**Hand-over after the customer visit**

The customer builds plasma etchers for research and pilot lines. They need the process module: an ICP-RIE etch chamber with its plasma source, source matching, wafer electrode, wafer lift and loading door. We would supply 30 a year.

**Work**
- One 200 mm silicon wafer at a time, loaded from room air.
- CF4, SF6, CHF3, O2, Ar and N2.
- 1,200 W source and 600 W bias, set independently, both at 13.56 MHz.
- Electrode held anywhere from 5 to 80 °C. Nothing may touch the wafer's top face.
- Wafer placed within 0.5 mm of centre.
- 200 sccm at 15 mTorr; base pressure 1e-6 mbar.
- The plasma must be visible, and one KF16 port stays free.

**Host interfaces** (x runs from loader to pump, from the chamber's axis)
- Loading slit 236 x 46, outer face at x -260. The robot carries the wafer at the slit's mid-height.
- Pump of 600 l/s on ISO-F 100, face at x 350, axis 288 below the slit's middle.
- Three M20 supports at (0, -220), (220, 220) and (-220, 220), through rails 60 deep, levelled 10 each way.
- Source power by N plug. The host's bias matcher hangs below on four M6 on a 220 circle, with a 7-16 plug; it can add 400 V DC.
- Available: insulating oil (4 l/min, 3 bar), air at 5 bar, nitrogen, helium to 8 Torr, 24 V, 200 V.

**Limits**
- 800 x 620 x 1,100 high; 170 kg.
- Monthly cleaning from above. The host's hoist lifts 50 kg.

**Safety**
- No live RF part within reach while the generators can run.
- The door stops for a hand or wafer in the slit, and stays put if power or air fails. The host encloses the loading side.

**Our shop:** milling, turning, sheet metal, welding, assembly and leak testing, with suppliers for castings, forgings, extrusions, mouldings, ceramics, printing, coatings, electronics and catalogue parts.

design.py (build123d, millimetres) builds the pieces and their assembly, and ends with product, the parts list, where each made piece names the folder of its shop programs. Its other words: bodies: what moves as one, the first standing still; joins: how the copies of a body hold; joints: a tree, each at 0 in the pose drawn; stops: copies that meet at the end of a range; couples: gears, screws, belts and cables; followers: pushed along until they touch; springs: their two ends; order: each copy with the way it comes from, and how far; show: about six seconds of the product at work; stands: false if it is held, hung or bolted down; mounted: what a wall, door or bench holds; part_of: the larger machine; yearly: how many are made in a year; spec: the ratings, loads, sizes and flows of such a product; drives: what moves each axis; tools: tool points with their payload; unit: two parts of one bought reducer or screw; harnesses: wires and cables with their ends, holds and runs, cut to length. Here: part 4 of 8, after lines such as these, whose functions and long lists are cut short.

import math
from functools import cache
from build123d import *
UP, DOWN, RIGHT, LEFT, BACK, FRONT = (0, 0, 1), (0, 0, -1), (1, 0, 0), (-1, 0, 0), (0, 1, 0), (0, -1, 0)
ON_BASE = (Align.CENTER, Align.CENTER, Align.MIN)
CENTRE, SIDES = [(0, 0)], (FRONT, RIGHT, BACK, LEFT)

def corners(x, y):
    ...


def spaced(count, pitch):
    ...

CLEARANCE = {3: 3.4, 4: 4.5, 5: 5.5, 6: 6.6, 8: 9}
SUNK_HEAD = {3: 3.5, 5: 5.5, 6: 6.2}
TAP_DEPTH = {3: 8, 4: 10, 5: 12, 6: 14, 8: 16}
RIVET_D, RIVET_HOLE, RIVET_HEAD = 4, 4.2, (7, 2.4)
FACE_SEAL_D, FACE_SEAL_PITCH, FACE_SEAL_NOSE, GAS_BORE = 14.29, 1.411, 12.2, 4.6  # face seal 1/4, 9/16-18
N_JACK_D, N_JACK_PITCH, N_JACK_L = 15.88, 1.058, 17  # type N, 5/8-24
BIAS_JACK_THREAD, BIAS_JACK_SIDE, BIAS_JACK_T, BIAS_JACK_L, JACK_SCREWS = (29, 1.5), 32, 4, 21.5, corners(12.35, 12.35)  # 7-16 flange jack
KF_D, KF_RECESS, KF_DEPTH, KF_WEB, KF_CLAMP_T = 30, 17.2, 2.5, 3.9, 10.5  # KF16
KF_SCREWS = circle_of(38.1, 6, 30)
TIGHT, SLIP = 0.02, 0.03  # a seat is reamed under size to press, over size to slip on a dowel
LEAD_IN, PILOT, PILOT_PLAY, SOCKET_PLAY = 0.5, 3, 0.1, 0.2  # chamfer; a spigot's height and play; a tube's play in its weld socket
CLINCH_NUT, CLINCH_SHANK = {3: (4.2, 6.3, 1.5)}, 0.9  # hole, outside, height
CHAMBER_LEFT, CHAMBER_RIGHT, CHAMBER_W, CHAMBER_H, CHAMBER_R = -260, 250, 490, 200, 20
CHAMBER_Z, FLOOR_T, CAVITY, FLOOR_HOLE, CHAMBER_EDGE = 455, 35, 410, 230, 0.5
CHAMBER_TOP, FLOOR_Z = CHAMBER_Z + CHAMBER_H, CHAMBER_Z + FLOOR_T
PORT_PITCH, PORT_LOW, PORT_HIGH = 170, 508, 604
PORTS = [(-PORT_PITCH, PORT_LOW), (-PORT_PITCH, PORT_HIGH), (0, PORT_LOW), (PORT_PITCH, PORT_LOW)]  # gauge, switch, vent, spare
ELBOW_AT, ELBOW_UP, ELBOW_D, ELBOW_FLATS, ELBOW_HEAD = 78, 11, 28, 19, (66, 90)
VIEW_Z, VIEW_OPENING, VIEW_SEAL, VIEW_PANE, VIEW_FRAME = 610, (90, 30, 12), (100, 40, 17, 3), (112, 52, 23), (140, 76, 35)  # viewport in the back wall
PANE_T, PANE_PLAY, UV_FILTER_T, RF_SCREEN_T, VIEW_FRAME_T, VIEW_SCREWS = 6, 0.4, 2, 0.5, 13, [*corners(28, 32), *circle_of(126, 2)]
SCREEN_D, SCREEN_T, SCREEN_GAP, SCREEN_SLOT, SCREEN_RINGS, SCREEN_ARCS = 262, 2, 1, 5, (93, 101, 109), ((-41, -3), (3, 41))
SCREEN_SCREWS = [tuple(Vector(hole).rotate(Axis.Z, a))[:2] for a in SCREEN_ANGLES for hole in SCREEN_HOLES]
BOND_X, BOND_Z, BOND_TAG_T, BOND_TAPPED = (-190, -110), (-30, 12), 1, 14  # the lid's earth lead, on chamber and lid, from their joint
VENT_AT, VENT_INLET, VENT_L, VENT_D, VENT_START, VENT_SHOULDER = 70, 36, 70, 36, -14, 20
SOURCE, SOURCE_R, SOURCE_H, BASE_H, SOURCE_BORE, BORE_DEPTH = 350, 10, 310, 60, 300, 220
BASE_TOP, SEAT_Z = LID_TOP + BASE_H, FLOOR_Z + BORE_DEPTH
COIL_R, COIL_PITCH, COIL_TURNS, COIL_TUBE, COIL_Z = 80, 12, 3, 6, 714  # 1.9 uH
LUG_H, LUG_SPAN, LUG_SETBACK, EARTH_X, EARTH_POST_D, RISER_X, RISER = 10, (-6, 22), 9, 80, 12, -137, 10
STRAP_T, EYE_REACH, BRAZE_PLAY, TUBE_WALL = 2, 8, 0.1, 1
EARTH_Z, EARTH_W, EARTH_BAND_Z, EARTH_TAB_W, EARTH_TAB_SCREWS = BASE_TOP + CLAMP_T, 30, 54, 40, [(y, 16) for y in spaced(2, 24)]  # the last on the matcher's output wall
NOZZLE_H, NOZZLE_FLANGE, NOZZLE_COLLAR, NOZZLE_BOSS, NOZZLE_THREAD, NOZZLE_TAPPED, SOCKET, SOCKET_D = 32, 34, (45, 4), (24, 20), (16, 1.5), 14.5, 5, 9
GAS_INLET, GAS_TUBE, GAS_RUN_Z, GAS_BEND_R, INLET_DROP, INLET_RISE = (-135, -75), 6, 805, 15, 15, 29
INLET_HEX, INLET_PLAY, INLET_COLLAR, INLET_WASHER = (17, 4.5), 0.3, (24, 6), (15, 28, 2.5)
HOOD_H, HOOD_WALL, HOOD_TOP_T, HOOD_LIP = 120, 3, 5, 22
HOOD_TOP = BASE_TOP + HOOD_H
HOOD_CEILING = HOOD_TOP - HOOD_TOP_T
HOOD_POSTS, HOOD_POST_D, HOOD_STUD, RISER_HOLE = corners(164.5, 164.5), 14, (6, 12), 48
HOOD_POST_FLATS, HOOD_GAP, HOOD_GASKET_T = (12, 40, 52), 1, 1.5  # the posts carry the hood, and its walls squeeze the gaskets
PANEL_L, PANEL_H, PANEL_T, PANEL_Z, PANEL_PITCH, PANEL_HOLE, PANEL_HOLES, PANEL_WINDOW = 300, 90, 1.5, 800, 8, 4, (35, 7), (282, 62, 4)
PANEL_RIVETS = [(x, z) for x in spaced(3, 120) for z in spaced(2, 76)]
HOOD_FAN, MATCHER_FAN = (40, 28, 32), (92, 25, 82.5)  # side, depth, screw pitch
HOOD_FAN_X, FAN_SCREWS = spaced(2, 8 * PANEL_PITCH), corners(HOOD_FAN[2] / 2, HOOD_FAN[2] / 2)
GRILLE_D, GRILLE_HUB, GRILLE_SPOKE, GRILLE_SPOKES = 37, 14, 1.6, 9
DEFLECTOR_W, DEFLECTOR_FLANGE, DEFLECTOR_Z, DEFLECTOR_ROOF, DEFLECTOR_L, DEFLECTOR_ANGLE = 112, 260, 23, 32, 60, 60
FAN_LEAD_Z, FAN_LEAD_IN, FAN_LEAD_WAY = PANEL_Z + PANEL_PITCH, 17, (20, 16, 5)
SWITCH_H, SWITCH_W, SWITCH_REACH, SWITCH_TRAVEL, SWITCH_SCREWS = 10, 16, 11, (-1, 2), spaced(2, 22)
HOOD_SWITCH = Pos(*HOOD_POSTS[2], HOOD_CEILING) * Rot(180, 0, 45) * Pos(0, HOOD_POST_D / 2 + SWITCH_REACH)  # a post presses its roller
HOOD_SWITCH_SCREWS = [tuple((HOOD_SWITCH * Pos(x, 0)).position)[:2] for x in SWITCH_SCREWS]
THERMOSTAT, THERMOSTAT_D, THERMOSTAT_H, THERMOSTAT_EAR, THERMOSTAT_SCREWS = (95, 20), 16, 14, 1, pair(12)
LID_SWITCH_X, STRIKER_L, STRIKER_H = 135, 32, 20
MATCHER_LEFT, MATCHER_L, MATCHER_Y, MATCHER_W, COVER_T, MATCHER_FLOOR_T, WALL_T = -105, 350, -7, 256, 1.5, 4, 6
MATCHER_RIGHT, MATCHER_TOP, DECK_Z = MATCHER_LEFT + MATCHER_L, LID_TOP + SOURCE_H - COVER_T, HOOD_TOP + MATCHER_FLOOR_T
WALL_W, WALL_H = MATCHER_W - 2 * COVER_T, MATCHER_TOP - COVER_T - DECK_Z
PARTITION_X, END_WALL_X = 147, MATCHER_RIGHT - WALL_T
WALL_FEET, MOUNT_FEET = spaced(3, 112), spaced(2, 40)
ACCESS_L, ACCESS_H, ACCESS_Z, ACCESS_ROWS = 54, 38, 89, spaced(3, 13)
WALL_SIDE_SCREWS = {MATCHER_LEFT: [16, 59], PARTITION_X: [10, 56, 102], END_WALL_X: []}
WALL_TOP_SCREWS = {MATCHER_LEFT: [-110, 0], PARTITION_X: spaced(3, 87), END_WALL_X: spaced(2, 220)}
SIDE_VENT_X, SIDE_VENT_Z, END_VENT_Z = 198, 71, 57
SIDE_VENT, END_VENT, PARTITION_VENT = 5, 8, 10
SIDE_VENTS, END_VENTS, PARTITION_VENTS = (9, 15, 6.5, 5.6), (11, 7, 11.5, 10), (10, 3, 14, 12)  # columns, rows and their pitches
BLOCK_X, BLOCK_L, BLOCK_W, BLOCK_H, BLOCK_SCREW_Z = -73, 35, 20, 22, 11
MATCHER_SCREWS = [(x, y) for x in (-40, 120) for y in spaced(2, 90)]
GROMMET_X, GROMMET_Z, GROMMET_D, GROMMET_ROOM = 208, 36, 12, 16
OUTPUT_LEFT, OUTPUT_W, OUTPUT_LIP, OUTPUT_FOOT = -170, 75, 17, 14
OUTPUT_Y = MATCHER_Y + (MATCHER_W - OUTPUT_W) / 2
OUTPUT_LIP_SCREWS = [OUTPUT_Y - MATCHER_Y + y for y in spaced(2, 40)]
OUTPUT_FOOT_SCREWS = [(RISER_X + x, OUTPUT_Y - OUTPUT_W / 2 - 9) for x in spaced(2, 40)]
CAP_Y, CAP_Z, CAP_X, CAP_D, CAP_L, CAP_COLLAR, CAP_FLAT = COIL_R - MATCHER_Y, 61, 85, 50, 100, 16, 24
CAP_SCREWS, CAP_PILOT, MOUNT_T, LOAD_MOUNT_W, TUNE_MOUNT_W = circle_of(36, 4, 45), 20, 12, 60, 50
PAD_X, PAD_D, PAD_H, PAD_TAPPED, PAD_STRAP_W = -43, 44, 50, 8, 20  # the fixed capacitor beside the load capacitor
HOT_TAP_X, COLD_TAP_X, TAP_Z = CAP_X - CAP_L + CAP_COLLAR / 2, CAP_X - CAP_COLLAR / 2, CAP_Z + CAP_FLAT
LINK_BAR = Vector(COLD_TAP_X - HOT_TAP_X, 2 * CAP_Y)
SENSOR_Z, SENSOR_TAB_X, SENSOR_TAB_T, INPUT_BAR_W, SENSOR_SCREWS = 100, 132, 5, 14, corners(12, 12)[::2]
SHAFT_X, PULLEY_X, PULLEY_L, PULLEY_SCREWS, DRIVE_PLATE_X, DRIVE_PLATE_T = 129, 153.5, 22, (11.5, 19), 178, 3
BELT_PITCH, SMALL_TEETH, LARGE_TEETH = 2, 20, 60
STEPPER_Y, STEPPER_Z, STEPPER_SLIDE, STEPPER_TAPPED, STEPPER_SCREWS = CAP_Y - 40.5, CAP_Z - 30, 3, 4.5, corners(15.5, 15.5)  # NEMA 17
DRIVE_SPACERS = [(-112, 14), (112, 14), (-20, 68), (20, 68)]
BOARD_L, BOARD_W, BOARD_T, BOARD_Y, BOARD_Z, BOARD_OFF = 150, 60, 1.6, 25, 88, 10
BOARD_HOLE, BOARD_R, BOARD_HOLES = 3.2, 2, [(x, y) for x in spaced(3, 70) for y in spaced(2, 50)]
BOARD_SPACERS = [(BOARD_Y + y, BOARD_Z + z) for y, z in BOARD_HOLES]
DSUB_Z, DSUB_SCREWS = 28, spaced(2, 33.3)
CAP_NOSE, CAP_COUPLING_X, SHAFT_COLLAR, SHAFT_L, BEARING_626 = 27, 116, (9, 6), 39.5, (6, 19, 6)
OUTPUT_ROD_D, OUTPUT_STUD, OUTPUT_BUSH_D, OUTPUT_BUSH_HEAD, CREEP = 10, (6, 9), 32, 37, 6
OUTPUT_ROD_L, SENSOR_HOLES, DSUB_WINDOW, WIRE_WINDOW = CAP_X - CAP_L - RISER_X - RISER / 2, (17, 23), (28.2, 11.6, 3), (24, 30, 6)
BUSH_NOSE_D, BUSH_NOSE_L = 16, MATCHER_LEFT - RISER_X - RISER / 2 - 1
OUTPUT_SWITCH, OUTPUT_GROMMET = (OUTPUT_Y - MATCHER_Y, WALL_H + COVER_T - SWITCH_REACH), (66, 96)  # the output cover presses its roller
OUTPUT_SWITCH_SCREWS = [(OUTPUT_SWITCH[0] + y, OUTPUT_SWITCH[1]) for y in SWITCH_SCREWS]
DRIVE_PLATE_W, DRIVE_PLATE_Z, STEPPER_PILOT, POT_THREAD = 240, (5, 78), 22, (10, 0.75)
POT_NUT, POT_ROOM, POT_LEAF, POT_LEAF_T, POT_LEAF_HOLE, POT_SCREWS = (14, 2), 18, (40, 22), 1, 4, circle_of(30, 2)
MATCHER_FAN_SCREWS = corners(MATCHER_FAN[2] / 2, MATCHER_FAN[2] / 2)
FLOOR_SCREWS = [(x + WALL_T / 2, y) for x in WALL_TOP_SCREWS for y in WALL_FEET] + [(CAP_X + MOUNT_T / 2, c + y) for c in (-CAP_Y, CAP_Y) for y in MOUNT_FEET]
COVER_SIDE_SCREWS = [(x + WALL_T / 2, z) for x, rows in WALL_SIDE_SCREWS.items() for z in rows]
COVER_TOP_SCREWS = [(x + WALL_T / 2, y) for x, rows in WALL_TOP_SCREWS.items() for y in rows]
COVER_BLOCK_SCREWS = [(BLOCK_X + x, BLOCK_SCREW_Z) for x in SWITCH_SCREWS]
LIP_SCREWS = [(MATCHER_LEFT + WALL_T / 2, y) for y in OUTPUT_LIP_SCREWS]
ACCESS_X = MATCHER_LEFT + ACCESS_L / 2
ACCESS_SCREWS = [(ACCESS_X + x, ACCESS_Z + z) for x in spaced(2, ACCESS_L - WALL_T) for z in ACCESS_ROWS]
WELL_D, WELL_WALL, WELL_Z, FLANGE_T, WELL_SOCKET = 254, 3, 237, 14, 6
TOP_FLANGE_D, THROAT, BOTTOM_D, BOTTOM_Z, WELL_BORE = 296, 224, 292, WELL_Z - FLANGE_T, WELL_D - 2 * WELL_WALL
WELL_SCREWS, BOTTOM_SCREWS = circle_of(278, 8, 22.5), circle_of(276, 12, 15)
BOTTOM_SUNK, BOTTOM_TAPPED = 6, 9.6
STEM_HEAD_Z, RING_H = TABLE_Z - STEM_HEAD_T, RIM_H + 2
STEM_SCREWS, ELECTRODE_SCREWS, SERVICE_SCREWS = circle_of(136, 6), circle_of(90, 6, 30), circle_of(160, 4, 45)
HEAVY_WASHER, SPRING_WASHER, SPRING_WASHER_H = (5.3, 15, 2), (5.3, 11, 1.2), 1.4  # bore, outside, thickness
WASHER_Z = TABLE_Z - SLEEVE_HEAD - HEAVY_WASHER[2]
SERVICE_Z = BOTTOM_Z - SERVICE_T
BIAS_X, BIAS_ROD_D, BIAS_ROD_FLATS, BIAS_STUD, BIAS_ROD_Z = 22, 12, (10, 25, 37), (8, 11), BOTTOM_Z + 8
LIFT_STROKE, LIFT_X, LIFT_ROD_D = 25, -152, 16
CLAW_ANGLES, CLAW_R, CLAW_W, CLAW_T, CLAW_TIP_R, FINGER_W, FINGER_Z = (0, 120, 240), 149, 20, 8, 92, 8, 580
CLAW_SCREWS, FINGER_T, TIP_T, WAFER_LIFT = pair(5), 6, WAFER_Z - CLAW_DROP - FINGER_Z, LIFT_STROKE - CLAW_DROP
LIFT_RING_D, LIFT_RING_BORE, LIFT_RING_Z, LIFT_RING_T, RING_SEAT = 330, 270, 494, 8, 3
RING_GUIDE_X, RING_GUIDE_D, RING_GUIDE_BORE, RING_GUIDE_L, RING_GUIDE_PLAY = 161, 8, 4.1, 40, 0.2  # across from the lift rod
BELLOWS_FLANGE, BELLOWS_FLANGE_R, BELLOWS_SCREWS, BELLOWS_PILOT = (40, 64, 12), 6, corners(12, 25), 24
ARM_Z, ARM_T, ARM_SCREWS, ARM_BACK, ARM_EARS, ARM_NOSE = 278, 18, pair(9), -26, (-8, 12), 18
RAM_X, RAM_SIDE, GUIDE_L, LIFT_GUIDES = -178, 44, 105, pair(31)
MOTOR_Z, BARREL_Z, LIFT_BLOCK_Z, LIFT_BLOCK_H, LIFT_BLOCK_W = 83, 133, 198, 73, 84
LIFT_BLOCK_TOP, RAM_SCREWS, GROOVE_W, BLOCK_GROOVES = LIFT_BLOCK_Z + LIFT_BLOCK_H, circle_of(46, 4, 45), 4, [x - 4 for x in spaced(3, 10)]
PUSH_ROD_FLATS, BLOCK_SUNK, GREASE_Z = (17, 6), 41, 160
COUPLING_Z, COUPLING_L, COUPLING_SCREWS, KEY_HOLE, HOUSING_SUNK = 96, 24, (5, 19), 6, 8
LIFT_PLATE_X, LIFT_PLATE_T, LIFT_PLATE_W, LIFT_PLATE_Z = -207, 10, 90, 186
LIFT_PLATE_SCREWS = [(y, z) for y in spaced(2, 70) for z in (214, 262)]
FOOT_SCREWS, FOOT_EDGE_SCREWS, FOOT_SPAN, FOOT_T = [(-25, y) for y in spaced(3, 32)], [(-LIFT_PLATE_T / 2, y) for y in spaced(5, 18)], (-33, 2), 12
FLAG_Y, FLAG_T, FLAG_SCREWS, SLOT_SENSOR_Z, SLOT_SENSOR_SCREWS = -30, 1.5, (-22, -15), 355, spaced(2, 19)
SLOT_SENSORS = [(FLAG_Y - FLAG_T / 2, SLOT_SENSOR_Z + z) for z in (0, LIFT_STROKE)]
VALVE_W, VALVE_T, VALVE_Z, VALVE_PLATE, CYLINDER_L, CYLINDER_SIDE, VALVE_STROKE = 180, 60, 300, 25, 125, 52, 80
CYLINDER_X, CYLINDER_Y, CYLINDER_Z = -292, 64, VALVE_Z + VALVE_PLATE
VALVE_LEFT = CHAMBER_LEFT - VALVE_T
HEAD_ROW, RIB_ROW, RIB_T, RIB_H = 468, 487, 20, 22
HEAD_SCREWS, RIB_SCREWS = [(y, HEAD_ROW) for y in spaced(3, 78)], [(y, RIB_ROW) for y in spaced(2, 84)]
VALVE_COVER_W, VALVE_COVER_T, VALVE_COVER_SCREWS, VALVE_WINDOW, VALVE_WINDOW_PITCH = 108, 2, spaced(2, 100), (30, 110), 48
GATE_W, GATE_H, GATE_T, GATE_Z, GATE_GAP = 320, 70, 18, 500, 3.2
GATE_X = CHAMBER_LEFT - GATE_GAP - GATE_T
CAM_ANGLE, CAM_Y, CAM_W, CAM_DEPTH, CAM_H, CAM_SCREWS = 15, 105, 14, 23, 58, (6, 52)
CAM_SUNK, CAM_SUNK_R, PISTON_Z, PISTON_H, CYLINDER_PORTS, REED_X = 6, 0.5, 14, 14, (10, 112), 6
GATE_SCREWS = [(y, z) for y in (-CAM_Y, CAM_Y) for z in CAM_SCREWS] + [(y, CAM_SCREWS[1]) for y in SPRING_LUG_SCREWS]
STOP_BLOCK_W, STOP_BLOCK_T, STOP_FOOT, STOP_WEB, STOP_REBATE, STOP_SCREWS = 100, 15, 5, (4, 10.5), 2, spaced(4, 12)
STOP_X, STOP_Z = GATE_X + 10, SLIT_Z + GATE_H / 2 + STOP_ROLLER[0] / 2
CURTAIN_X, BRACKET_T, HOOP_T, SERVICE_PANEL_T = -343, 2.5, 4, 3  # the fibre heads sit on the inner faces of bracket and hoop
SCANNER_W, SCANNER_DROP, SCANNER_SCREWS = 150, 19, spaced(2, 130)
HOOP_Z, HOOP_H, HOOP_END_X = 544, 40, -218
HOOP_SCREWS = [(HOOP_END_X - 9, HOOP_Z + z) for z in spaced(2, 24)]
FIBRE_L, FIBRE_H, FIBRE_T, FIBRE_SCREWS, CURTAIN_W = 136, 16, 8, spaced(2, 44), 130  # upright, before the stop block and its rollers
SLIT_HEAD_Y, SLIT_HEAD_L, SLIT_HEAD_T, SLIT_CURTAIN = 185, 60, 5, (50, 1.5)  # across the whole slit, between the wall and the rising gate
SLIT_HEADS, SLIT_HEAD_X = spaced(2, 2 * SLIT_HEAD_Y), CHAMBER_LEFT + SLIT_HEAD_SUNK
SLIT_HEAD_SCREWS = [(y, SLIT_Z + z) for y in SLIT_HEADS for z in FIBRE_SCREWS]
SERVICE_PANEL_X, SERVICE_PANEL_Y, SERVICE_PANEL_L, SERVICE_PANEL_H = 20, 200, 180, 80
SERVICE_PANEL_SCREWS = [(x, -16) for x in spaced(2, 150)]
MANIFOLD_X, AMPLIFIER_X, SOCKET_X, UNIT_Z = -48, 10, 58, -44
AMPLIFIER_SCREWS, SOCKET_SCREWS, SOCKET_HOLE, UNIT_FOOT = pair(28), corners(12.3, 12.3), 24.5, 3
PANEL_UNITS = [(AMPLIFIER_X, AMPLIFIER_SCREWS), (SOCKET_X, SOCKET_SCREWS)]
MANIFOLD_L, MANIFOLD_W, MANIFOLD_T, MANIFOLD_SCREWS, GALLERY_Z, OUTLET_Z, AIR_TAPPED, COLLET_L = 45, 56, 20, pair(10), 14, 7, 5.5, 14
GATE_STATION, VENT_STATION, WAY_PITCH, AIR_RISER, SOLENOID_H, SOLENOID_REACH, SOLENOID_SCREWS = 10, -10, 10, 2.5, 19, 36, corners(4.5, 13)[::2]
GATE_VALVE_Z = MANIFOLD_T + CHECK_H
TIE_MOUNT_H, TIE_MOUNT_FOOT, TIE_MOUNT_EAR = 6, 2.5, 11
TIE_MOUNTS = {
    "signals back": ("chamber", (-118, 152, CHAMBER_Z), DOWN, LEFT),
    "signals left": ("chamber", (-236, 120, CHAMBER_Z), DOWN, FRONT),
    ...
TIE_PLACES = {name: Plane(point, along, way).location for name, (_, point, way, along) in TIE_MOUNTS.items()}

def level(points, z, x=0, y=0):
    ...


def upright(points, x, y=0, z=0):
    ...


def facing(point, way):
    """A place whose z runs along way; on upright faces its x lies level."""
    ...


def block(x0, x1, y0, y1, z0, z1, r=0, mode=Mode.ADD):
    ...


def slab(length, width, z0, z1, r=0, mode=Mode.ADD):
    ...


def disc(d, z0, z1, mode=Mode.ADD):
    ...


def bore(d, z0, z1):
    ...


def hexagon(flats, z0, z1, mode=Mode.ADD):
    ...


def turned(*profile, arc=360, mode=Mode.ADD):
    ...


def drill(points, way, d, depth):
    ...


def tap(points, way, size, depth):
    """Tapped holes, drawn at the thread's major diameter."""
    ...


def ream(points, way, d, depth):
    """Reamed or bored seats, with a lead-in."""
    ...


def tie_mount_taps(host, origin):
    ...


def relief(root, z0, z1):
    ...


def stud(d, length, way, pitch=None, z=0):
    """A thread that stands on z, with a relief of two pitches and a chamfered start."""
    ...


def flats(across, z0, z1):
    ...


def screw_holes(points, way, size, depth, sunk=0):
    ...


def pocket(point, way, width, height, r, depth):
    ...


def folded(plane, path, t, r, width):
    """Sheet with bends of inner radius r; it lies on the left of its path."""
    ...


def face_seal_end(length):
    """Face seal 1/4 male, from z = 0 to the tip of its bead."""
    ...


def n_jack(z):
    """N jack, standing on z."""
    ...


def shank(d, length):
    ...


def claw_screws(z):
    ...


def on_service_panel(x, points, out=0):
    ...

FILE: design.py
def make_gas_inlet():
    """Its hexagon is keyed in the hood's top, which takes the torque of both nuts off the gas line"""
    across, height = INLET_HEX
    with BuildPart() as inlet:
        add(face_seal_end(INLET_RISE))
        relief(FACE_SEAL_NOSE, height, height + PILOT)
        hexagon(across, 0, height)
        disc(INLET_COLLAR[0], -INLET_COLLAR[1], 0)
        disc(SOCKET_D, -INLET_DROP, 0)
        bore(GAS_BORE, -INLET_DROP, INLET_RISE)
        bore(GAS_TUBE + BRAZE_PLAY, -INLET_DROP, SOCKET - INLET_DROP)
    return inlet.part


# Hood

@cache
def make_hood_post():
    height = HOOD_CEILING - BASE_TOP
    with BuildPart() as post:
        disc(HOOD_POST_D, 0, height)
        chamfer(post.edges().sort_by(Axis.Z)[-1], 1.5)
        stud(*HOOD_STUD, DOWN)
        flats(*HOOD_POST_FLATS)
        tap(level(CENTRE, height), DOWN, 5, TAP_DEPTH[5])
    return post.part


@cache
def make_hood_wall():
    """One side with one corner; four are butt welded into a ring."""
    half, middle = SOURCE / 2, PANEL_Z - BASE_TOP
    with BuildPart() as wall:
        folded(Plane.XY.offset(HOOD_GAP), [(HOOD_LIP - half, -half), (half, -half), (half, HOOD_LIP - half)], HOOD_WALL, SOURCE_R - HOOD_WALL, HOOD_CEILING - BASE_TOP - HOOD_GAP)
        pocket((0, -half, middle), BACK, *PANEL_WINDOW, HOOD_WALL)
        drill([(x, -half, middle + z) for x, z in PANEL_RIVETS], BACK, RIVET_HOLE, HOOD_WALL)
    return wall.part


@cache
def make_hood_gasket():
    with BuildPart() as gasket:
        slab(SOURCE - 2 * SOURCE_R, HOOD_WALL, 0, HOOD_GASKET_T)
    return gasket.part

def make_hood_top():
    with BuildPart() as top:
        slab(SOURCE, SOURCE, 0, HOOD_TOP_T, SOURCE_R)
        screw_holes(level(HOOD_POSTS, 0), UP, 5, HOOD_TOP_T)
        block(RISER_X - RISER_HOLE / 2, MATCHER_LEFT + STRAP_T, COIL_R - RISER_HOLE / 2, COIL_R + RISER_HOLE / 2, 0, HOOD_TOP_T, HOOD_TOP_T, Mode.SUBTRACT)  # for riser and earth strap
        with BuildSketch():  # holds the gas inlet against turning
            with Locations(GAS_INLET):
                RegularPolygon((INLET_HEX[0] + INLET_PLAY) / 2, 6, major_radius=False)
        extrude(amount=HOOD_TOP_T, mode=Mode.SUBTRACT)
        tap(level(MATCHER_SCREWS, 0, y=MATCHER_Y), UP, 4, HOOD_TOP_T)
        tap(level(OUTPUT_FOOT_SCREWS + HOOD_SWITCH_SCREWS, 0) + level(THERMOSTAT_SCREWS, 0, *THERMOSTAT), UP, 3, HOOD_TOP_T)
        for holes in tie_mount_taps("hood top", (0, 0, HOOD_CEILING)):
            tap(*holes)
    return top.part


def perforated_panel(fans=()):
    """Riveted on, so that the only way to the coil is to lift the hood off its switch. The perforation leaves out the places of fans and socket."""
    columns, rows = (spaced(count, PANEL_PITCH) for count in PANEL_HOLES)
    with BuildSketch() as outline:
        RectangleRounded(PANEL_L, PANEL_H, 3)
        with Locations(*[(x, z) for x in columns for z in rows if all(max(abs(x - fan), abs(z)) > HOOD_FAN[0] / 2 for fan in fans)]):
            Circle(PANEL_HOLE / 2, mode=Mode.SUBTRACT)
        with Locations(*PANEL_RIVETS):
            Circle(RIVET_HOLE / 2, mode=Mode.SUBTRACT)
    extrude(outline.sketch, PANEL_T)


@cache
def make_hood_panel():
    with BuildPart() as panel:
        perforated_panel()
    return panel.part


def make_socket_panel():
    length, width, r = DSUB_WINDOW
    with BuildPart() as panel:
        perforated_panel([0])
        with BuildSketch():  # D-sub 15
            RectangleRounded(width, length, r)
            SlotCenterPoint((0, 0), (0, DSUB_SCREWS[1]), CLEARANCE[3])
        extrude(amount=PANEL_T, mode=Mode.SUBTRACT)
    return panel.part


@cache
def make_fan_panel():
    """Two fans on its inner face draw air through its grilles."""
    with BuildSketch() as grille:
        Circle(GRILLE_D / 2)
        Circle(GRILLE_HUB / 2, mode=Mode.SUBTRACT)
        with PolarLocations(GRILLE_D / 2, GRILLE_SPOKES, 90):
            Rectangle(GRILLE_D, GRILLE_SPOKE, mode=Mode.SUBTRACT)
    with BuildPart() as panel:
        perforated_panel(HOOD_FAN_X)
        for x in HOOD_FAN_X:
            extrude(Pos(x, 0) * grille.sketch, PANEL_T, mode=Mode.SUBTRACT)
            screw_holes(level(FAN_SCREWS, 0, x), UP, 3, PANEL_T)
    return panel.part


@cache
def make_air_deflector():
    """Turns the air of two fans down onto coil and window"""
    knee, top = Vector(DEFLECTOR_ROOF, DEFLECTOR_Z), PANEL_H / 2
    with BuildPart() as deflector:
        folded(Plane.YZ.offset(-DEFLECTOR_W / 2), [(0, top), (0, DEFLECTOR_Z), knee, knee + Vector(DEFLECTOR_L, 0).rotate(Axis.Z, -DEFLECTOR_ANGLE)], PANEL_T, PANEL_T, DEFLECTOR_W)
        block(-DEFLECTOR_FLANGE / 2, DEFLECTOR_FLANGE / 2, 0, PANEL_T, PANEL_WINDOW[1] / 2, top)
        drill([(x, 0, z) for x, z in PANEL_RIVETS if z > 0], BACK, RIVET_HOLE, PANEL_T)
        pocket((0, FAN_LEAD_IN, DEFLECTOR_Z), UP, *FAN_LEAD_WAY, PANEL_T)
    return deflector.part


@cache
def make_fan_frame(side, depth, pitch):
    with BuildPart() as frame:
        slab(side, side, 0, depth, 3)
        bore(0.95 * side, 0, depth)
        slab(side - 1, side / 20, 0, 1.5)
        slab(side / 20, side - 1, 0, 1.5)
        disc(0.42 * side, 0, 1.5)
        disc(side / 5, 0, depth - 2)
        drill(level(corners(pitch / 2, pitch / 2), 0), UP, CLEARANCE[3], depth)
    return frame.part


@cache
def make_fan_rotor(side, depth, pitch):
    with BuildPart() as rotor:
        disc(0.42 * side, 2, depth - 0.5)
        with Locations(*[Rot(0, 0, a) * Pos(0.32 * side, 0, depth / 2 + 0.75) * Rot(40, 0, 0) for a in range(0, 360, 40)]):
            Box(0.26 * side, 0.16 * side, side / 50)
        bore(side / 5 + 0.1, 0, depth - 1.95)
    return rotor.part


@cache
def make_interlock_switch():
    with BuildPart() as switch:
        slab(28, SWITCH_W, 0, SWITCH_H, 2)
        pocket((0, -SWITCH_W / 2, SWITCH_H / 2), BACK, 5.1, 7.4, 0.1, 5.2)
        drill([(0, 0, SWITCH_H / 2)], FRONT, 4.1, SWITCH_W)
        drill([(0, -SWITCH_TRAVEL[1], SWITCH_H / 2)], BACK, 6.1, 2 + SWITCH_TRAVEL[1] - SWITCH_TRAVEL[0])
        screw_holes([(x, 0, 0) for x in SWITCH_SCREWS], UP, 3, SWITCH_H)
    return switch.part


@cache
def make_interlock_roller():
    with BuildPart() as roller:
        with Locations((0, 3.5 - SWITCH_REACH, SWITCH_H / 2)):
            Cylinder(3.5, 5, rotation=(0, 90, 0))
        with Locations(facing((0, 2, SWITCH_H / 2), FRONT)):
            Cylinder(2, SWITCH_W / 2, align=ON_BASE)
            Cylinder(3, 2, align=ON_BASE)
    return roller.part


def make_thermostat():
    with BuildPart() as thermostat:
        slab(8, 31, 0, THERMOSTAT_EAR, 3)
        disc(THERMOSTAT_D, 0, THERMOSTAT_H - 4)
        slab(THERMOSTAT_D, 10, THERMOSTAT_H - 4, THERMOSTAT_H, 1)
        screw_holes(level(THERMOSTAT_SCREWS, 0), UP, 3, THERMOSTAT_EAR)
    return thermostat.part


# Matcher

def inside(x, y=0, z=0):
    """A point of the matcher, from the middle line of its floor."""
    return (x, MATCHER_Y + y, DECK_Z + z)


def make_matcher_floor():
    with BuildPart() as floor:
        block(MATCHER_LEFT, MATCHER_RIGHT, -WALL_W / 2, WALL_W / 2, 0, MATCHER_FLOOR_T)
        with Locations(*[facing(p, DOWN) for p in level(FLOOR_SCREWS, 0)]):
            CounterSinkHole(CLEARANCE[3] / 2, 3.36, counter_sink_angle=90)
        with Locations(facing((PAD_X, -CAP_Y, 0), DOWN)):
            CounterSinkHole(CLEARANCE[5] / 2, 5.6, counter_sink_angle=90)
        screw_holes(level(MATCHER_SCREWS, 0), UP, 4, MATCHER_FLOOR_T)
        tap([(BLOCK_X + x, SWITCH_REACH - WALL_W / 2, 0) for x in SWITCH_SCREWS], UP, 3, MATCHER_FLOOR_T)
        drill([(GROMMET_X, -MATCHER_Y, 0)], UP, GROMMET_D, MATCHER_FLOOR_T)
        for holes in tie_mount_taps("matcher floor", (0, MATCHER_Y, HOOD_TOP)):
            tap(*holes)
    return floor.part


def cross_wall(x):
    """A wall of the matcher, lying flat, with the tapped holes in its edges; its upper corners clear the cover's bends."""
    half = WALL_W / 2
    with BuildSketch() as outline:
        Rectangle(WALL_W, WALL_H, align=(Align.CENTER, Align.MIN))
        chamfer(outline.vertices().group_by(Axis.Y)[-1], 2)
    extrude(outline.sketch, WALL_T)
    tap([(y, 0, WALL_T / 2) for y in WALL_FEET], BACK, 3, TAP_DEPTH[3])
    tap([(y, WALL_H, WALL_T / 2) for y in WALL_TOP_SCREWS[x]], FRONT, 3, TAP_DEPTH[3])
    for z in WALL_SIDE_SCREWS[x]:
        tap([(-half, z, WALL_T / 2)], RIGHT, 3, TAP_DEPTH[3])
        tap([(half, z, WALL_T / 2)], LEFT, 3, TAP_DEPTH[3])


def grommet_seat(y, z):
    drill([(y, z, 0)], UP, GROMMET_D, WALL_T)
    drill([(y, z, 0)], UP, GROMMET_ROOM, WALL_T - MATCHER_FLOOR_T)


def staggered(columns, rows, pitch, rise):
    return [(x, z) for k, z in enumerate(spaced(rows, rise)) for x in spaced(columns - k % 2, pitch)]


def make_output_wall():
    with BuildPart() as wall:
        cross_wall(MATCHER_LEFT)
        drill(level(staggered(*END_VENTS), 0, y=END_VENT_Z), UP, END_VENT, WALL_T)
        tap(level(MATCHER_FAN_SCREWS, 0, y=END_VENT_Z) + level(OUTPUT_SWITCH_SCREWS, 0), UP, 3, WALL_T)
        grommet_seat(*OUTPUT_GROMMET)
        for [(_, y, z)], *_ in tie_mount_taps("output wall", inside(0)):
            tap([(y, z, 0)], UP, 3, WALL_T)
        ream([(CAP_Y, CAP_Z, 0)], UP, OUTPUT_BUSH_D, WALL_T)
        tap(level(EARTH_TAB_SCREWS, 0, CAP_Y), UP, 5, WALL_T)
        tap([(-WALL_W / 2, ACCESS_Z + z, WALL_T / 2) for z in ACCESS_ROWS], RIGHT, 3, TAP_DEPTH[3])
        tap([(y, WALL_H, WALL_T / 2) for y in OUTPUT_LIP_SCREWS], FRONT, 3, TAP_DEPTH[3])
    return wall.part


def make_partition():
    with BuildPart() as wall:
        cross_wall(PARTITION_X)
        drill([(y, CAP_Z, 0) for y in (-CAP_Y, CAP_Y)], UP, BEARING_626[1] - TIGHT / 2, WALL_T)  # bearing seats
        drill([(-CAP_Y, SENSOR_Z, 0)], UP, SENSOR_HOLES[1], WALL_T)
        tap(level(DRIVE_SPACERS, 0), UP, 4, WALL_T)
        grommet_seat(0, GROMMET_Z)
        drill(level(staggered(*PARTITION_VENTS), 0, 15, SENSOR_Z - 4), UP, PARTITION_VENT, WALL_T)  # air to the side vents
    return wall.part


def make_connector_wall():
    with BuildPart() as wall:
        cross_wall(END_WALL_X)
        drill([(-CAP_Y, SENSOR_Z, 0)], UP, SENSOR_HOLES[0], WALL_T)
        screw_holes(level(SENSOR_SCREWS, 0, -CAP_Y, SENSOR_Z), UP, 3, WALL_T)
        tap(level(BOARD_SPACERS, 0) + [(y, DSUB_Z, 0) for y in DSUB_SCREWS], UP, 3, WALL_T)
        pocket((0, DSUB_Z, 0), UP, *DSUB_WINDOW, WALL_T)
    return wall.part


def make_matcher_cover():
    half, top, hem = MATCHER_W / 2, WALL_H + COVER_T, 1 - MATCHER_FLOOR_T
    with BuildPart() as cover:
        folded(Plane.YZ.offset(MATCHER_LEFT), [(half, hem), (half, top), (-half, top), (-half, hem)], COVER_T, COVER_T, MATCHER_L)
        drill([(SIDE_VENT_X + x, -half, SIDE_VENT_Z + z) for x, z in staggered(*SIDE_VENTS)], BACK, SIDE_VENT, MATCHER_W)
        screw_holes([(x, -half, z) for x, z in COVER_SIDE_SCREWS], BACK, 3, MATCHER_W)
        screw_holes([(x, -half, z) for x, z in COVER_BLOCK_SCREWS + ACCESS_SCREWS[:3]], BACK, 3, COVER_T)
        drill([(x, -half, z) for x, z in ACCESS_SCREWS[3:]], BACK, CLINCH_NUT[3][0], COVER_T)
        # Behind the access plate lie sight holes that pass no finger
        drill([(ACCESS_X + x, -half, ACCESS_Z + z) for x in spaced(5, PANEL_PITCH) for z in spaced(4, PANEL_PITCH)], BACK, PANEL_HOLE, COVER_T)
        screw_holes(level(COVER_TOP_SCREWS + LIP_SCREWS, top), DOWN, 3, COVER_T)
    return cover.part


def make_access_plate():
    with BuildPart() as plate:
        slab(ACCESS_L, ACCESS_H, 0, COVER_T, 2)
        screw_holes(level(ACCESS_SCREWS, 0, -ACCESS_X, -ACCESS_Z), UP, 3, COVER_T)
    return plate.part


def make_interlock_block():
    with BuildPart() as seat:
        block(-BLOCK_L / 2, BLOCK_L / 2, -SWITCH_REACH, BLOCK_W - SWITCH_REACH, 0, BLOCK_H)
        screw_holes([(x, 0, 0) for x in SWITCH_SCREWS], UP, 3, BLOCK_H)
        tap([(x - BLOCK_X, -SWITCH_REACH, z) for x, z in COVER_BLOCK_SCREWS], BACK, 3, 5.5)
    return seat.part


def make_output_cover():
    """The left face is the base; front, back and top fold from it, and a foot from the front."""
    length, half, height, bend = MATCHER_LEFT - OUTPUT_LEFT, OUTPUT_W / 2, MATCHER_TOP + COVER_T - HOOD_TOP, 2 * COVER_T
    with BuildPart() as cover:
        folded(Plane.XY, [(length, half), (0, half), (0, -half), (length, -half)], COVER_T, COVER_T, height - bend - 0.5)
        folded(Plane.XZ.offset(bend + 0.5 - half), [(length + OUTPUT_LIP, height), (0, height), (0, height - 10)], COVER_T, COVER_T, OUTPUT_W - 2 * bend - 1)
        block(0, length, -half, bend - half, 0, bend + 1, mode=Mode.SUBTRACT)
        folded(Plane.YZ.offset(2 * bend), [(-half - OUTPUT_FOOT, 0), (COVER_T - half, 0), (COVER_T - half, 10)], COVER_T, COVER_T, length - 2 * bend)
        drill([(length / 2 + x, -half, height / 2 + z) for x in spaced(5, PANEL_PITCH) for z in spaced(13, PANEL_PITCH)], BACK, PANEL_HOLE, OUTPUT_W)
        screw_holes(level(LIP_SCREWS, height, -OUTPUT_LEFT, MATCHER_Y - OUTPUT_Y), DOWN, 3, COVER_T)
        screw_holes(level(OUTPUT_FOOT_SCREWS, 0, -OUTPUT_LEFT, -OUTPUT_Y), UP, 3, COVER_T)
    return cover.part


@cache
def make_capacitor():
    with BuildPart() as capacitor:
        disc(CAP_D - 4, -CAP_L, 0)
        for z in (-CAP_L, -CAP_COLLAR):
            disc(CAP_D, z, z + CAP_COLLAR)
            drill([(0, CAP_FLAT, z + CAP_COLLAR / 2)], FRONT, 5, 11)
        block(-CAP_D, CAP_D, CAP_FLAT, CAP_D, -CAP_L, 0, mode=Mode.SUBTRACT)
        disc(20, 0, CAP_NOSE)
        bore(6.1, 0, CAP_NOSE)
        bore(6, -CAP_L, 11 - CAP_L)
        drill(level(CAP_SCREWS, 0), DOWN, 4, 10)
    return capacitor.part


def capacitor_mount(width):
    with BuildPart() as mount:
        block(-width / 2, width / 2, -CAP_Z, CAP_FLAT, 0, MOUNT_T)
        ream(level(CENTRE, 0), UP, CAP_PILOT + SOCKET_PLAY, MOUNT_T)
        screw_holes(level(CAP_SCREWS, 0), UP, 4, MOUNT_T)
        tap([(y, -CAP_Z, MOUNT_T / 2) for y in MOUNT_FEET], BACK, 3, TAP_DEPTH[3])
    return mount.part


def make_load_mount():
    """Earths the shunt capacitor."""
    return capacitor_mount(LOAD_MOUNT_W)


def make_tune_mount():
    """Insulates the series capacitor."""
    return capacitor_mount(TUNE_MOUNT_W)


def make_pad_capacitor():
    with BuildPart() as capacitor:
        disc(PAD_D - 4, 0, PAD_H)
        for z, way in ((0, UP), (PAD_H, DOWN)):
            disc(PAD_D, *sorted((z, z + 12 * way[2])))
            tap(level(CENTRE, z), way, 5, PAD_TAPPED)
    return capacitor.part


def make_pad_strap():
    reach, eye = CAP_X - CAP_L - PAD_X, CAP_Z - PAD_H
    with BuildPart() as strap:
        folded(Plane.XZ.offset(-PAD_STRAP_W / 2), [(-EYE_REACH, 0), (reach, 0), (reach, eye + EYE_REACH)], STRAP_T, STRAP_T, PAD_STRAP_W)
        screw_holes(level(CENTRE, 0), UP, 5, STRAP_T)
        screw_holes([(reach, 0, eye)], LEFT, 6, STRAP_T)
    return strap.part


def make_link_bar():
    """From the load capacitor to the tune capacitor; it also holds the input bar clear of the load mount."""
    with BuildPart() as bar:
        block(-EYE_REACH, round(LINK_BAR.length) + EYE_REACH, -LUG_H / 2, LUG_H / 2, 0, LUG_H)
        screw_holes([(0, 0, 0), (LINK_BAR.length, 0, 0)], UP, 5, LUG_H)
    return bar.part


def make_input_bar():
    length = SENSOR_TAB_X - HOT_TAP_X
    with BuildPart() as bar:
        block(-EYE_REACH, length + EYE_REACH, -INPUT_BAR_W / 2, INPUT_BAR_W / 2, 0, STRAP_T, 2 * STRAP_T)
        screw_holes([(0, 0, 0), (length, 0, 0)], UP, 5, STRAP_T)
    return bar.part


def make_output_rod():
    with BuildPart() as rod:
        disc(OUTPUT_ROD_D, 0, OUTPUT_ROD_L)
        chamfer(rod.edges().sort_by(Axis.Z)[-1], LEAD_IN)
        stud(*OUTPUT_STUD, DOWN)
        tap(level(CENTRE, OUTPUT_ROD_L), DOWN, 5, TAP_DEPTH[5])
    return rod.part


def make_output_bush():
    """The riser stands before its nose, so that it stays in the wall when the PTFE has crept."""
    with BuildPart() as bush:
        disc(OUTPUT_BUSH_HEAD, -CREEP, 0)
        disc(BUSH_NOSE_D, -BUSH_NOSE_L, 0)
        disc(OUTPUT_BUSH_D + 0.08, 0, WALL_T + CREEP)
        chamfer(bush.edges().sort_by(Axis.Z)[-1], 1)
        bore(OUTPUT_ROD_D + SOCKET_PLAY, -BUSH_NOSE_L, WALL_T + CREEP)
    return bush.part


def make_rf_sensor():
    """From the connector wall's inner face; its live tab reaches through the partition."""
    body, eye, tab = PARTITION_X + WALL_T - END_WALL_X, SENSOR_TAB_X - END_WALL_X, TAP_Z + LUG_H - SENSOR_Z
    with BuildPart() as sensor:
        slab(32, 32, body, 0, 2)
        disc(N_JACK_D, 0, WALL_T)
        n_jack(WALL_T)
        disc(22.4, body - WALL_T - 3, body)
        block(-4.5, 4.5, tab - SENSOR_TAB_T, tab, eye - 6, body)
        drill([(0, tab, eye)], FRONT, 5, SENSOR_TAB_T)
        drill(level(SENSOR_SCREWS, 0), DOWN, 3, 8)
    return sensor.part


@cache
def make_drive_shaft():
    shoulder = PARTITION_X - SHAFT_X
    with BuildPart() as shaft:
        disc(BEARING_626[0], 0, SHAFT_L)
        chamfer(shaft.edges().filter_by(GeomType.CIRCLE), LEAD_IN)
        disc(SHAFT_COLLAR[0], shoulder - SHAFT_COLLAR[1], shoulder)
    return shaft.part


def pulley_r(teeth):
    return teeth * BELT_PITCH / math.tau - 0.25


@cache
def make_pulley(teeth, shaft, screws):
    with BuildPart() as pulley:
        disc(16, 0, PULLEY_L)
        r = pulley_r(teeth)
        disc(2 * r + 4, 0, 9)
        turned((r, 1), (r + 5, 1), (r + 5, 8), (r, 8), mode=Mode.SUBTRACT)
        bore(shaft, 0, PULLEY_L)
        drill([(0, 0, z) for z in screws], BACK, 3, 8)
    return pulley.part


@cache
def make_belt():
    span, large, small = math.hypot(CAP_Y - STEPPER_Y, CAP_Z - STEPPER_Z), pulley_r(LARGE_TEETH), pulley_r(SMALL_TEETH)
    touch = Vector(1, 0).rotate(Axis.Z, math.degrees(math.acos((large - small) / span)))
    with BuildPart() as belt:
        with BuildSketch():
            for out, mode in ((1.2, Mode.ADD), (0, Mode.SUBTRACT)):
                a, b = touch * (large + out), touch * (small + out) + Vector(span, 0)
                with BuildLine():
                    ThreePointArc(a, (-large - out, 0), (a.X, -a.Y))
                    Line((a.X, -a.Y), (b.X, -b.Y))
                    ThreePointArc((b.X, -b.Y), (span + small + out, 0), b)
                    Line(b, a)
                make_face(mode=mode)
        extrude(amount=6, dir=UP)
    return belt.part


def make_drive_plate():
    with BuildPart() as plate:
        block(-DRIVE_PLATE_W / 2, DRIVE_PLATE_W / 2, *DRIVE_PLATE_Z, 0, DRIVE_PLATE_T, 4)
        screw_holes(level(DRIVE_SPACERS, 0), UP, 4, DRIVE_PLATE_T)
        with BuildSketch():  # the steppers slide, to tighten their belts
            with Locations(*STEPPERS):
                SlotCenterToCenter(STEPPER_SLIDE, STEPPER_PILOT + 0.5)
                with Locations(*STEPPER_SCREWS):
                    SlotCenterToCenter(STEPPER_SLIDE, CLEARANCE[3])
        extrude(amount=DRIVE_PLATE_T, mode=Mode.SUBTRACT)
        drill(level(CAPS, 0), UP, POT_ROOM, DRIVE_PLATE_T)
        tap([p for cap in CAPS for p in level(POT_SCREWS, 0, *cap)], UP, 3, DRIVE_PLATE_T)
        pocket((0, DSUB_Z, 0), UP, *WIRE_WINDOW, DRIVE_PLATE_T)
        for [(_, y, z)], *_ in tie_mount_taps("drive plate", inside(0)):
            tap([(y, z, 0)], UP, 3, DRIVE_PLATE_T)
    return plate.part


@cache
def make_stepper_case():
    with BuildPart() as case:
        slab(42, 42, -34, 0)
        chamfer(case.edges().filter_by(Axis.Z), 4)
        disc(22, 0, 2)
        bore(5.1, -20, 2)
        drill(level(STEPPER_SCREWS, 0), DOWN, 3, STEPPER_TAPPED)
    return case.part


@cache
def make_potentiometer_case():
    with BuildPart() as case:
        disc(22, -19, 0)
        disc(10, 0, 4)
        bore(6.1, -12, 4)
    return case.part


@cache
def make_potentiometer_leaf():
    """Its wide holes let the potentiometer find the shaft's axis before it is screwed tight"""
    with BuildPart() as leaf:
        slab(*POT_LEAF, 0, POT_LEAF_T, 4)
        bore(POT_THREAD[0] + SOCKET_PLAY, 0, POT_LEAF_T)
        drill(level(POT_SCREWS, 0), UP, POT_LEAF_HOLE, POT_LEAF_T)
    return leaf.part


def make_control_board():
    with BuildPart() as board:
        slab(BOARD_L, BOARD_W, 0, BOARD_T, BOARD_R)
        drill(level(BOARD_HOLES, 0), UP, BOARD_HOLE, BOARD_T)
    return board.part


def make_control_socket():
    with BuildPart() as socket:  # D-sub 15
        slab(39, 12.5, 0, 1, 1)
        slab(25, 8, -WALL_T - 4, 7, 2.5)
        slab(27.5, 10.7, -4, 0, 3)
        screw_holes([(y, 0, 0) for y in DSUB_SCREWS], UP, 3, 1)
    return socket.part


@cache
def make_jack_post():
    """Holds the D-sub, and takes a locking screw of the host's plug."""
    with BuildPart() as post:
        hexagon(4.8, 0, 5.8)
        shank(3, WALL_T)
        bore(2.85, 1, 5.8)
    return post.part


@cache
def make_grommet(hole, sheet, inside, outside, lip):
    with BuildPart() as grommet:
        disc(outside, -sheet - lip, lip)
        relief(hole, -sheet, 0)
        bore(inside, -sheet - lip, lip)
    return grommet.part


# Screws: for each fastening its kind, thread and length, the points under the heads, and the way that the heads face
# Outside the vacuum, the threads of gate valve, lift, motors and matcher fan go in with thread locker
SCREW_KINDS = {  # standard, make, finish and material
    "Cap screw": ("ISO4762", "", "stainless steel", "stainless steel 304"),
    "Button screw": ("ISO7380", "", "stainless steel", "stainless steel 304"),
    "Countersunk screw": ("ISO10642", "", "stainless steel", "stainless steel 304"),
    "Set screw": ("ISO4026", "with locking patch", "stainless steel", "stainless steel 304"),
    "Vented screw": ("ISO4762", "vented", "stainless steel", "stainless steel 316"),  # for blind holes in the vacuum; every M4x12 is of this kind, so that no plain one gets in
    "Anodised screw": ("ISO4762", "vented, hard anodised", "#8a8c88 anodised aluminium", "aluminium 6061-T6"),  # faces the plasma
    "PEEK screw": ("ISO4762", "PEEK", "#c2ae8c plastic", "PEEK"),  # in the coil's field
    "PEEK set screw": ("ISO4026", "PEEK", "#c2ae8c plastic", "PEEK"),  # gives way as the hot window grows
}
CAP, BUTTON, SUNK, GRUB, VENTED, ANODISED, PLASTIC, PLASTIC_GRUB = SCREW_KINDS
HOOD_FANS = [facing((x, way[1] * (SOURCE / 2 - HOOD_FAN[1]), PANEL_Z), way) for way in (FRONT, BACK) for x in HOOD_FAN_X]
HOOD_PANELS = [facing((way[0] * SOURCE / 2, way[1] * SOURCE / 2, PANEL_Z), way) for way in SIDES]
HOOD_SOCKET_X, DEFLECTOR_Y = SOURCE / 2 + PANEL_T, SOURCE / 2 - HOOD_WALL
RIVET_GRIPS = {"Rivet": PANEL_T + HOOD_WALL, "Long rivet": 2 * PANEL_T + HOOD_WALL}  # the long ones take the deflectors too
RIVETS = [("Long rivet" if z > 0 and k % 2 == 0 else "Rivet", place * Pos(x, z, PANEL_T), SIDES[k]) for k, place in enumerate(HOOD_PANELS) for x, z in PANEL_RIVETS]
BONDS = {name: (x, CHAMBER_W / 2, CHAMBER_TOP + z) for name, x, z in zip(("chamber", "lid"), BOND_X, BOND_Z)}
CAPS, STEPPERS = [(-CAP_Y, CAP_Z), (CAP_Y, CAP_Z)], [(-STEPPER_Y, STEPPER_Z), (STEPPER_Y, STEPPER_Z)]  # load, tune
GRUB_L, KF_FACE, DRIVE_BACK, BOARD_X = 6, CHAMBER_RIGHT + KF_WEB, DRIVE_PLATE_X + DRIVE_PLATE_T, END_WALL_X - BOARD_OFF - BOARD_T
VENT = facing((KF_FACE + VENT_AT, *PORTS[2]), FRONT)
VIEWPORT = facing((0, CHAMBER_W / 2, VIEW_Z), BACK)
PRESSURE_SWITCH = Pos(KF_FACE + ELBOW_AT, -PORT_PITCH, PORT_HIGH + ELBOW_UP)
MANIFOLD = facing((SERVICE_PANEL_X + MANIFOLD_X, SERVICE_PANEL_Y, CHAMBER_Z + UNIT_Z), BACK)
LID_SWITCH = facing((LID_SWITCH_X, CHAMBER_W / 2, CHAMBER_TOP - SWITCH_REACH), BACK) * Rot(0, 0, 180)
GROMMETS = [(inside(GROMMET_X, -MATCHER_Y), UP), (inside(PARTITION_X + WALL_T, 0, GROMMET_Z), RIGHT), (inside(MATCHER_LEFT + WALL_T, *OUTPUT_GROMMET), RIGHT)]
INTERLOCKS = [HOOD_SWITCH, Pos(inside(BLOCK_X, SWITCH_REACH - WALL_W / 2, BLOCK_H)), LID_SWITCH, facing(inside(MATCHER_LEFT, *OUTPUT_SWITCH), LEFT) * Rot(0, 0, 180)]


def on(places, points, z):
    return [tuple((place * Pos(p)).position) for place in places for p in level(points, z)]


def in_vent(z):
    return on([VENT], CENTRE, z)[0]


def across(points, x, y=0, z=0):
    return upright(points, *inside(x, y, z))


FASTENINGS = {
    "ports": (BUTTON, 5, 20, [p for port in upright(PORTS, CHAMBER_RIGHT + KF_CLAMP_T) for p in upright(KF_SCREWS, *port)], RIGHT),
    "viewport": (BUTTON, 4, 20, on([VIEWPORT], VIEW_SCREWS, VIEW_FRAME_T), BACK),
    "well": (CAP, 8, 30, level(WELL_SCREWS, CHAMBER_Z - FLANGE_T), DOWN),
    "bottom plate": (CAP, 6, 16, level(BOTTOM_SCREWS, BOTTOM_Z + BOTTOM_SUNK), DOWN),
    "stem": (CAP, 6, 25, level(STEM_SCREWS, STEM_HEAD_Z), DOWN),
    "electrode": (CAP, 5, 45, level(ELECTRODE_SCREWS, WASHER_Z - SPRING_WASHER_H), DOWN),  # tightened to 2 N m, 2 kN each
    "service plate": (VENTED, 4, 12, level(SERVICE_SCREWS, SERVICE_Z), DOWN),
    "bias jack": (CAP, 3, 12, level(JACK_SCREWS, SERVICE_Z - BIAS_JACK_T, BIAS_X), DOWN),
    "claw posts": (VENTED, 3, 12, claw_screws(LIFT_RING_Z + SUNK_HEAD[3]), DOWN),
    "claw fingers": (ANODISED, 3, 12, claw_screws(FINGER_Z + FINGER_T), UP),
    "lift ring": (VENTED, 6, 16, [(LIFT_X, 0, LIFT_RING_Z + LIFT_RING_T)], UP),
    "ring guide": (VENTED, 4, 50, [(RING_GUIDE_X, 0, FLOOR_Z + RING_GUIDE_L)], UP),
    "bellows": (CAP, 5, 20, level(BELLOWS_SCREWS, CHAMBER_Z - BELLOWS_FLANGE[2], LIFT_X), DOWN),

    "push rod": (CAP, 6, 20, [(RAM_X, 0, ARM_Z + ARM_T - SUNK_HEAD[6])], UP),
    "lift guides": (CAP, 5, 20, level(LIFT_GUIDES, ARM_Z + ARM_T - SUNK_HEAD[5], RAM_X), UP),
    "lift rod": (CAP, 5, 20, level(ARM_SCREWS, ARM_Z + SUNK_HEAD[5], LIFT_X), DOWN),
    "flag": (BUTTON, 3, 8, [(RAM_X + x, FLAG_Y - FLAG_T, ARM_Z + ARM_T / 2) for x in FLAG_SCREWS], FRONT),
    "slot sensors": (BUTTON, 3, 8, [(LIFT_PLATE_X + 3, y + s, z) for y, z in SLOT_SENSORS for s in SLOT_SENSOR_SCREWS], RIGHT),
    "lift block": (CAP, 4, 40, level(RAM_SCREWS, LIFT_BLOCK_TOP - BLOCK_SUNK, RAM_X), UP),
    "grease plug": (GRUB, 6, GRUB_L, [(RAM_X + RAM_SIDE / 2, 0, GREASE_Z)], RIGHT),
    "motor housing": (CAP, 4, 50, level(RAM_SCREWS[::2], MOTOR_Z + HOUSING_SUNK, RAM_X), DOWN),
    "lift motor": (VENTED, 4, 12, level(RAM_SCREWS[1::2], MOTOR_Z - 6, RAM_X), DOWN),
    "coupling": (GRUB, 3, GRUB_L, [(RAM_X, d / 2 + GRUB_L, COUPLING_Z + z) for d, z in zip((8, 6), COUPLING_SCREWS)], BACK),
    "lift plate": (CAP, 5, 12, upright(LIFT_PLATE_SCREWS, LIFT_PLATE_X - LIFT_PLATE_T + SUNK_HEAD[5]), LEFT),
    "plate to foot": (CAP, 5, 16, level(FOOT_EDGE_SCREWS, CHAMBER_Z - SUNK_HEAD[5], LIFT_PLATE_X), UP),
    "lift foot": (CAP, 6, 25, level(FOOT_SCREWS, CHAMBER_Z - FOOT_T, LIFT_PLATE_X), DOWN),
    "valve head": (CAP, 6, 65, upright(HEAD_SCREWS, VALVE_LEFT + SUNK_HEAD[6]), LEFT),
    "valve rib": (CAP, 8, 35, upright(RIB_SCREWS, CHAMBER_LEFT - RIB_T), LEFT),
    "valve cover": (BUTTON, 4, 10, [(VALVE_LEFT, 0, CYLINDER_Z + CYLINDER_L / 2 + z) for z in VALVE_COVER_SCREWS], LEFT),
    "cams": (CAP, 4, 25, upright(GATE_SCREWS, GATE_X - CAM_DEPTH + CAM_SUNK, z=GATE_Z), LEFT),
    "scanner bracket": (BUTTON, 4, 10, [(CHAMBER_LEFT - BRACKET_T, y, STOP_Z) for y in SCANNER_SCREWS], LEFT),
    "stop block": (CAP, 4, 25, [(CHAMBER_LEFT - BRACKET_T - STOP_BLOCK_T, y, STOP_Z) for y in STOP_SCREWS], LEFT),
    "hoop front": (BUTTON, 4, 10, [(x, -CHAMBER_W / 2 - HOOP_T, z) for x, z in HOOP_SCREWS], FRONT),
    "hoop back": (BUTTON, 4, 10, [(x, CHAMBER_W / 2 + HOOP_T, z) for x, z in HOOP_SCREWS], BACK),
    "fibre heads": (BUTTON, 3, 8, [(CURTAIN_X - t, y, z) for y in FIBRE_SCREWS for t, z in ((HOOP_T, HOOP_Z), (BRACKET_T, STOP_Z))], LEFT),
    "slit heads": (BUTTON, 3, 12, upright(SLIT_HEAD_SCREWS, SLIT_HEAD_X - SLIT_HEAD_T), LEFT),
    "service panel": (BUTTON, 5, 12, level(SERVICE_PANEL_SCREWS, CHAMBER_Z - SERVICE_PANEL_T, SERVICE_PANEL_X, SERVICE_PANEL_Y), DOWN),
    "manifold": (BUTTON, 4, 10, on([MANIFOLD], MANIFOLD_SCREWS, -SERVICE_PANEL_T), FRONT),
    "gate solenoid": (CAP, 3, 40, on([MANIFOLD * Pos(GATE_STATION, 0)], SOLENOID_SCREWS, GATE_VALVE_Z + SOLENOID_H), BACK),
    "vent solenoid": (CAP, 3, 25, on([MANIFOLD * Pos(VENT_STATION, 0)], SOLENOID_SCREWS, MANIFOLD_T + SOLENOID_H), BACK),
    "panel units": (BUTTON, 3, 6, [(SERVICE_PANEL_X + x, SERVICE_PANEL_Y + y, CHAMBER_Z + z) for unit in PANEL_UNITS for x, y, z in on_service_panel(*unit, UNIT_FOOT)], BACK),
    **{f"tie mount {name}": (BUTTON, 3, 6, on([TIE_PLACES[name]], [(0, TIE_MOUNT_EAR)], TIE_MOUNT_FOOT), way) for name, (_, _, way, _) in TIE_MOUNTS.items()},
    "pump screen": (VENTED, 4, 12, level(SCREEN_SCREWS, FLOOR_Z + SCREEN_T), UP),
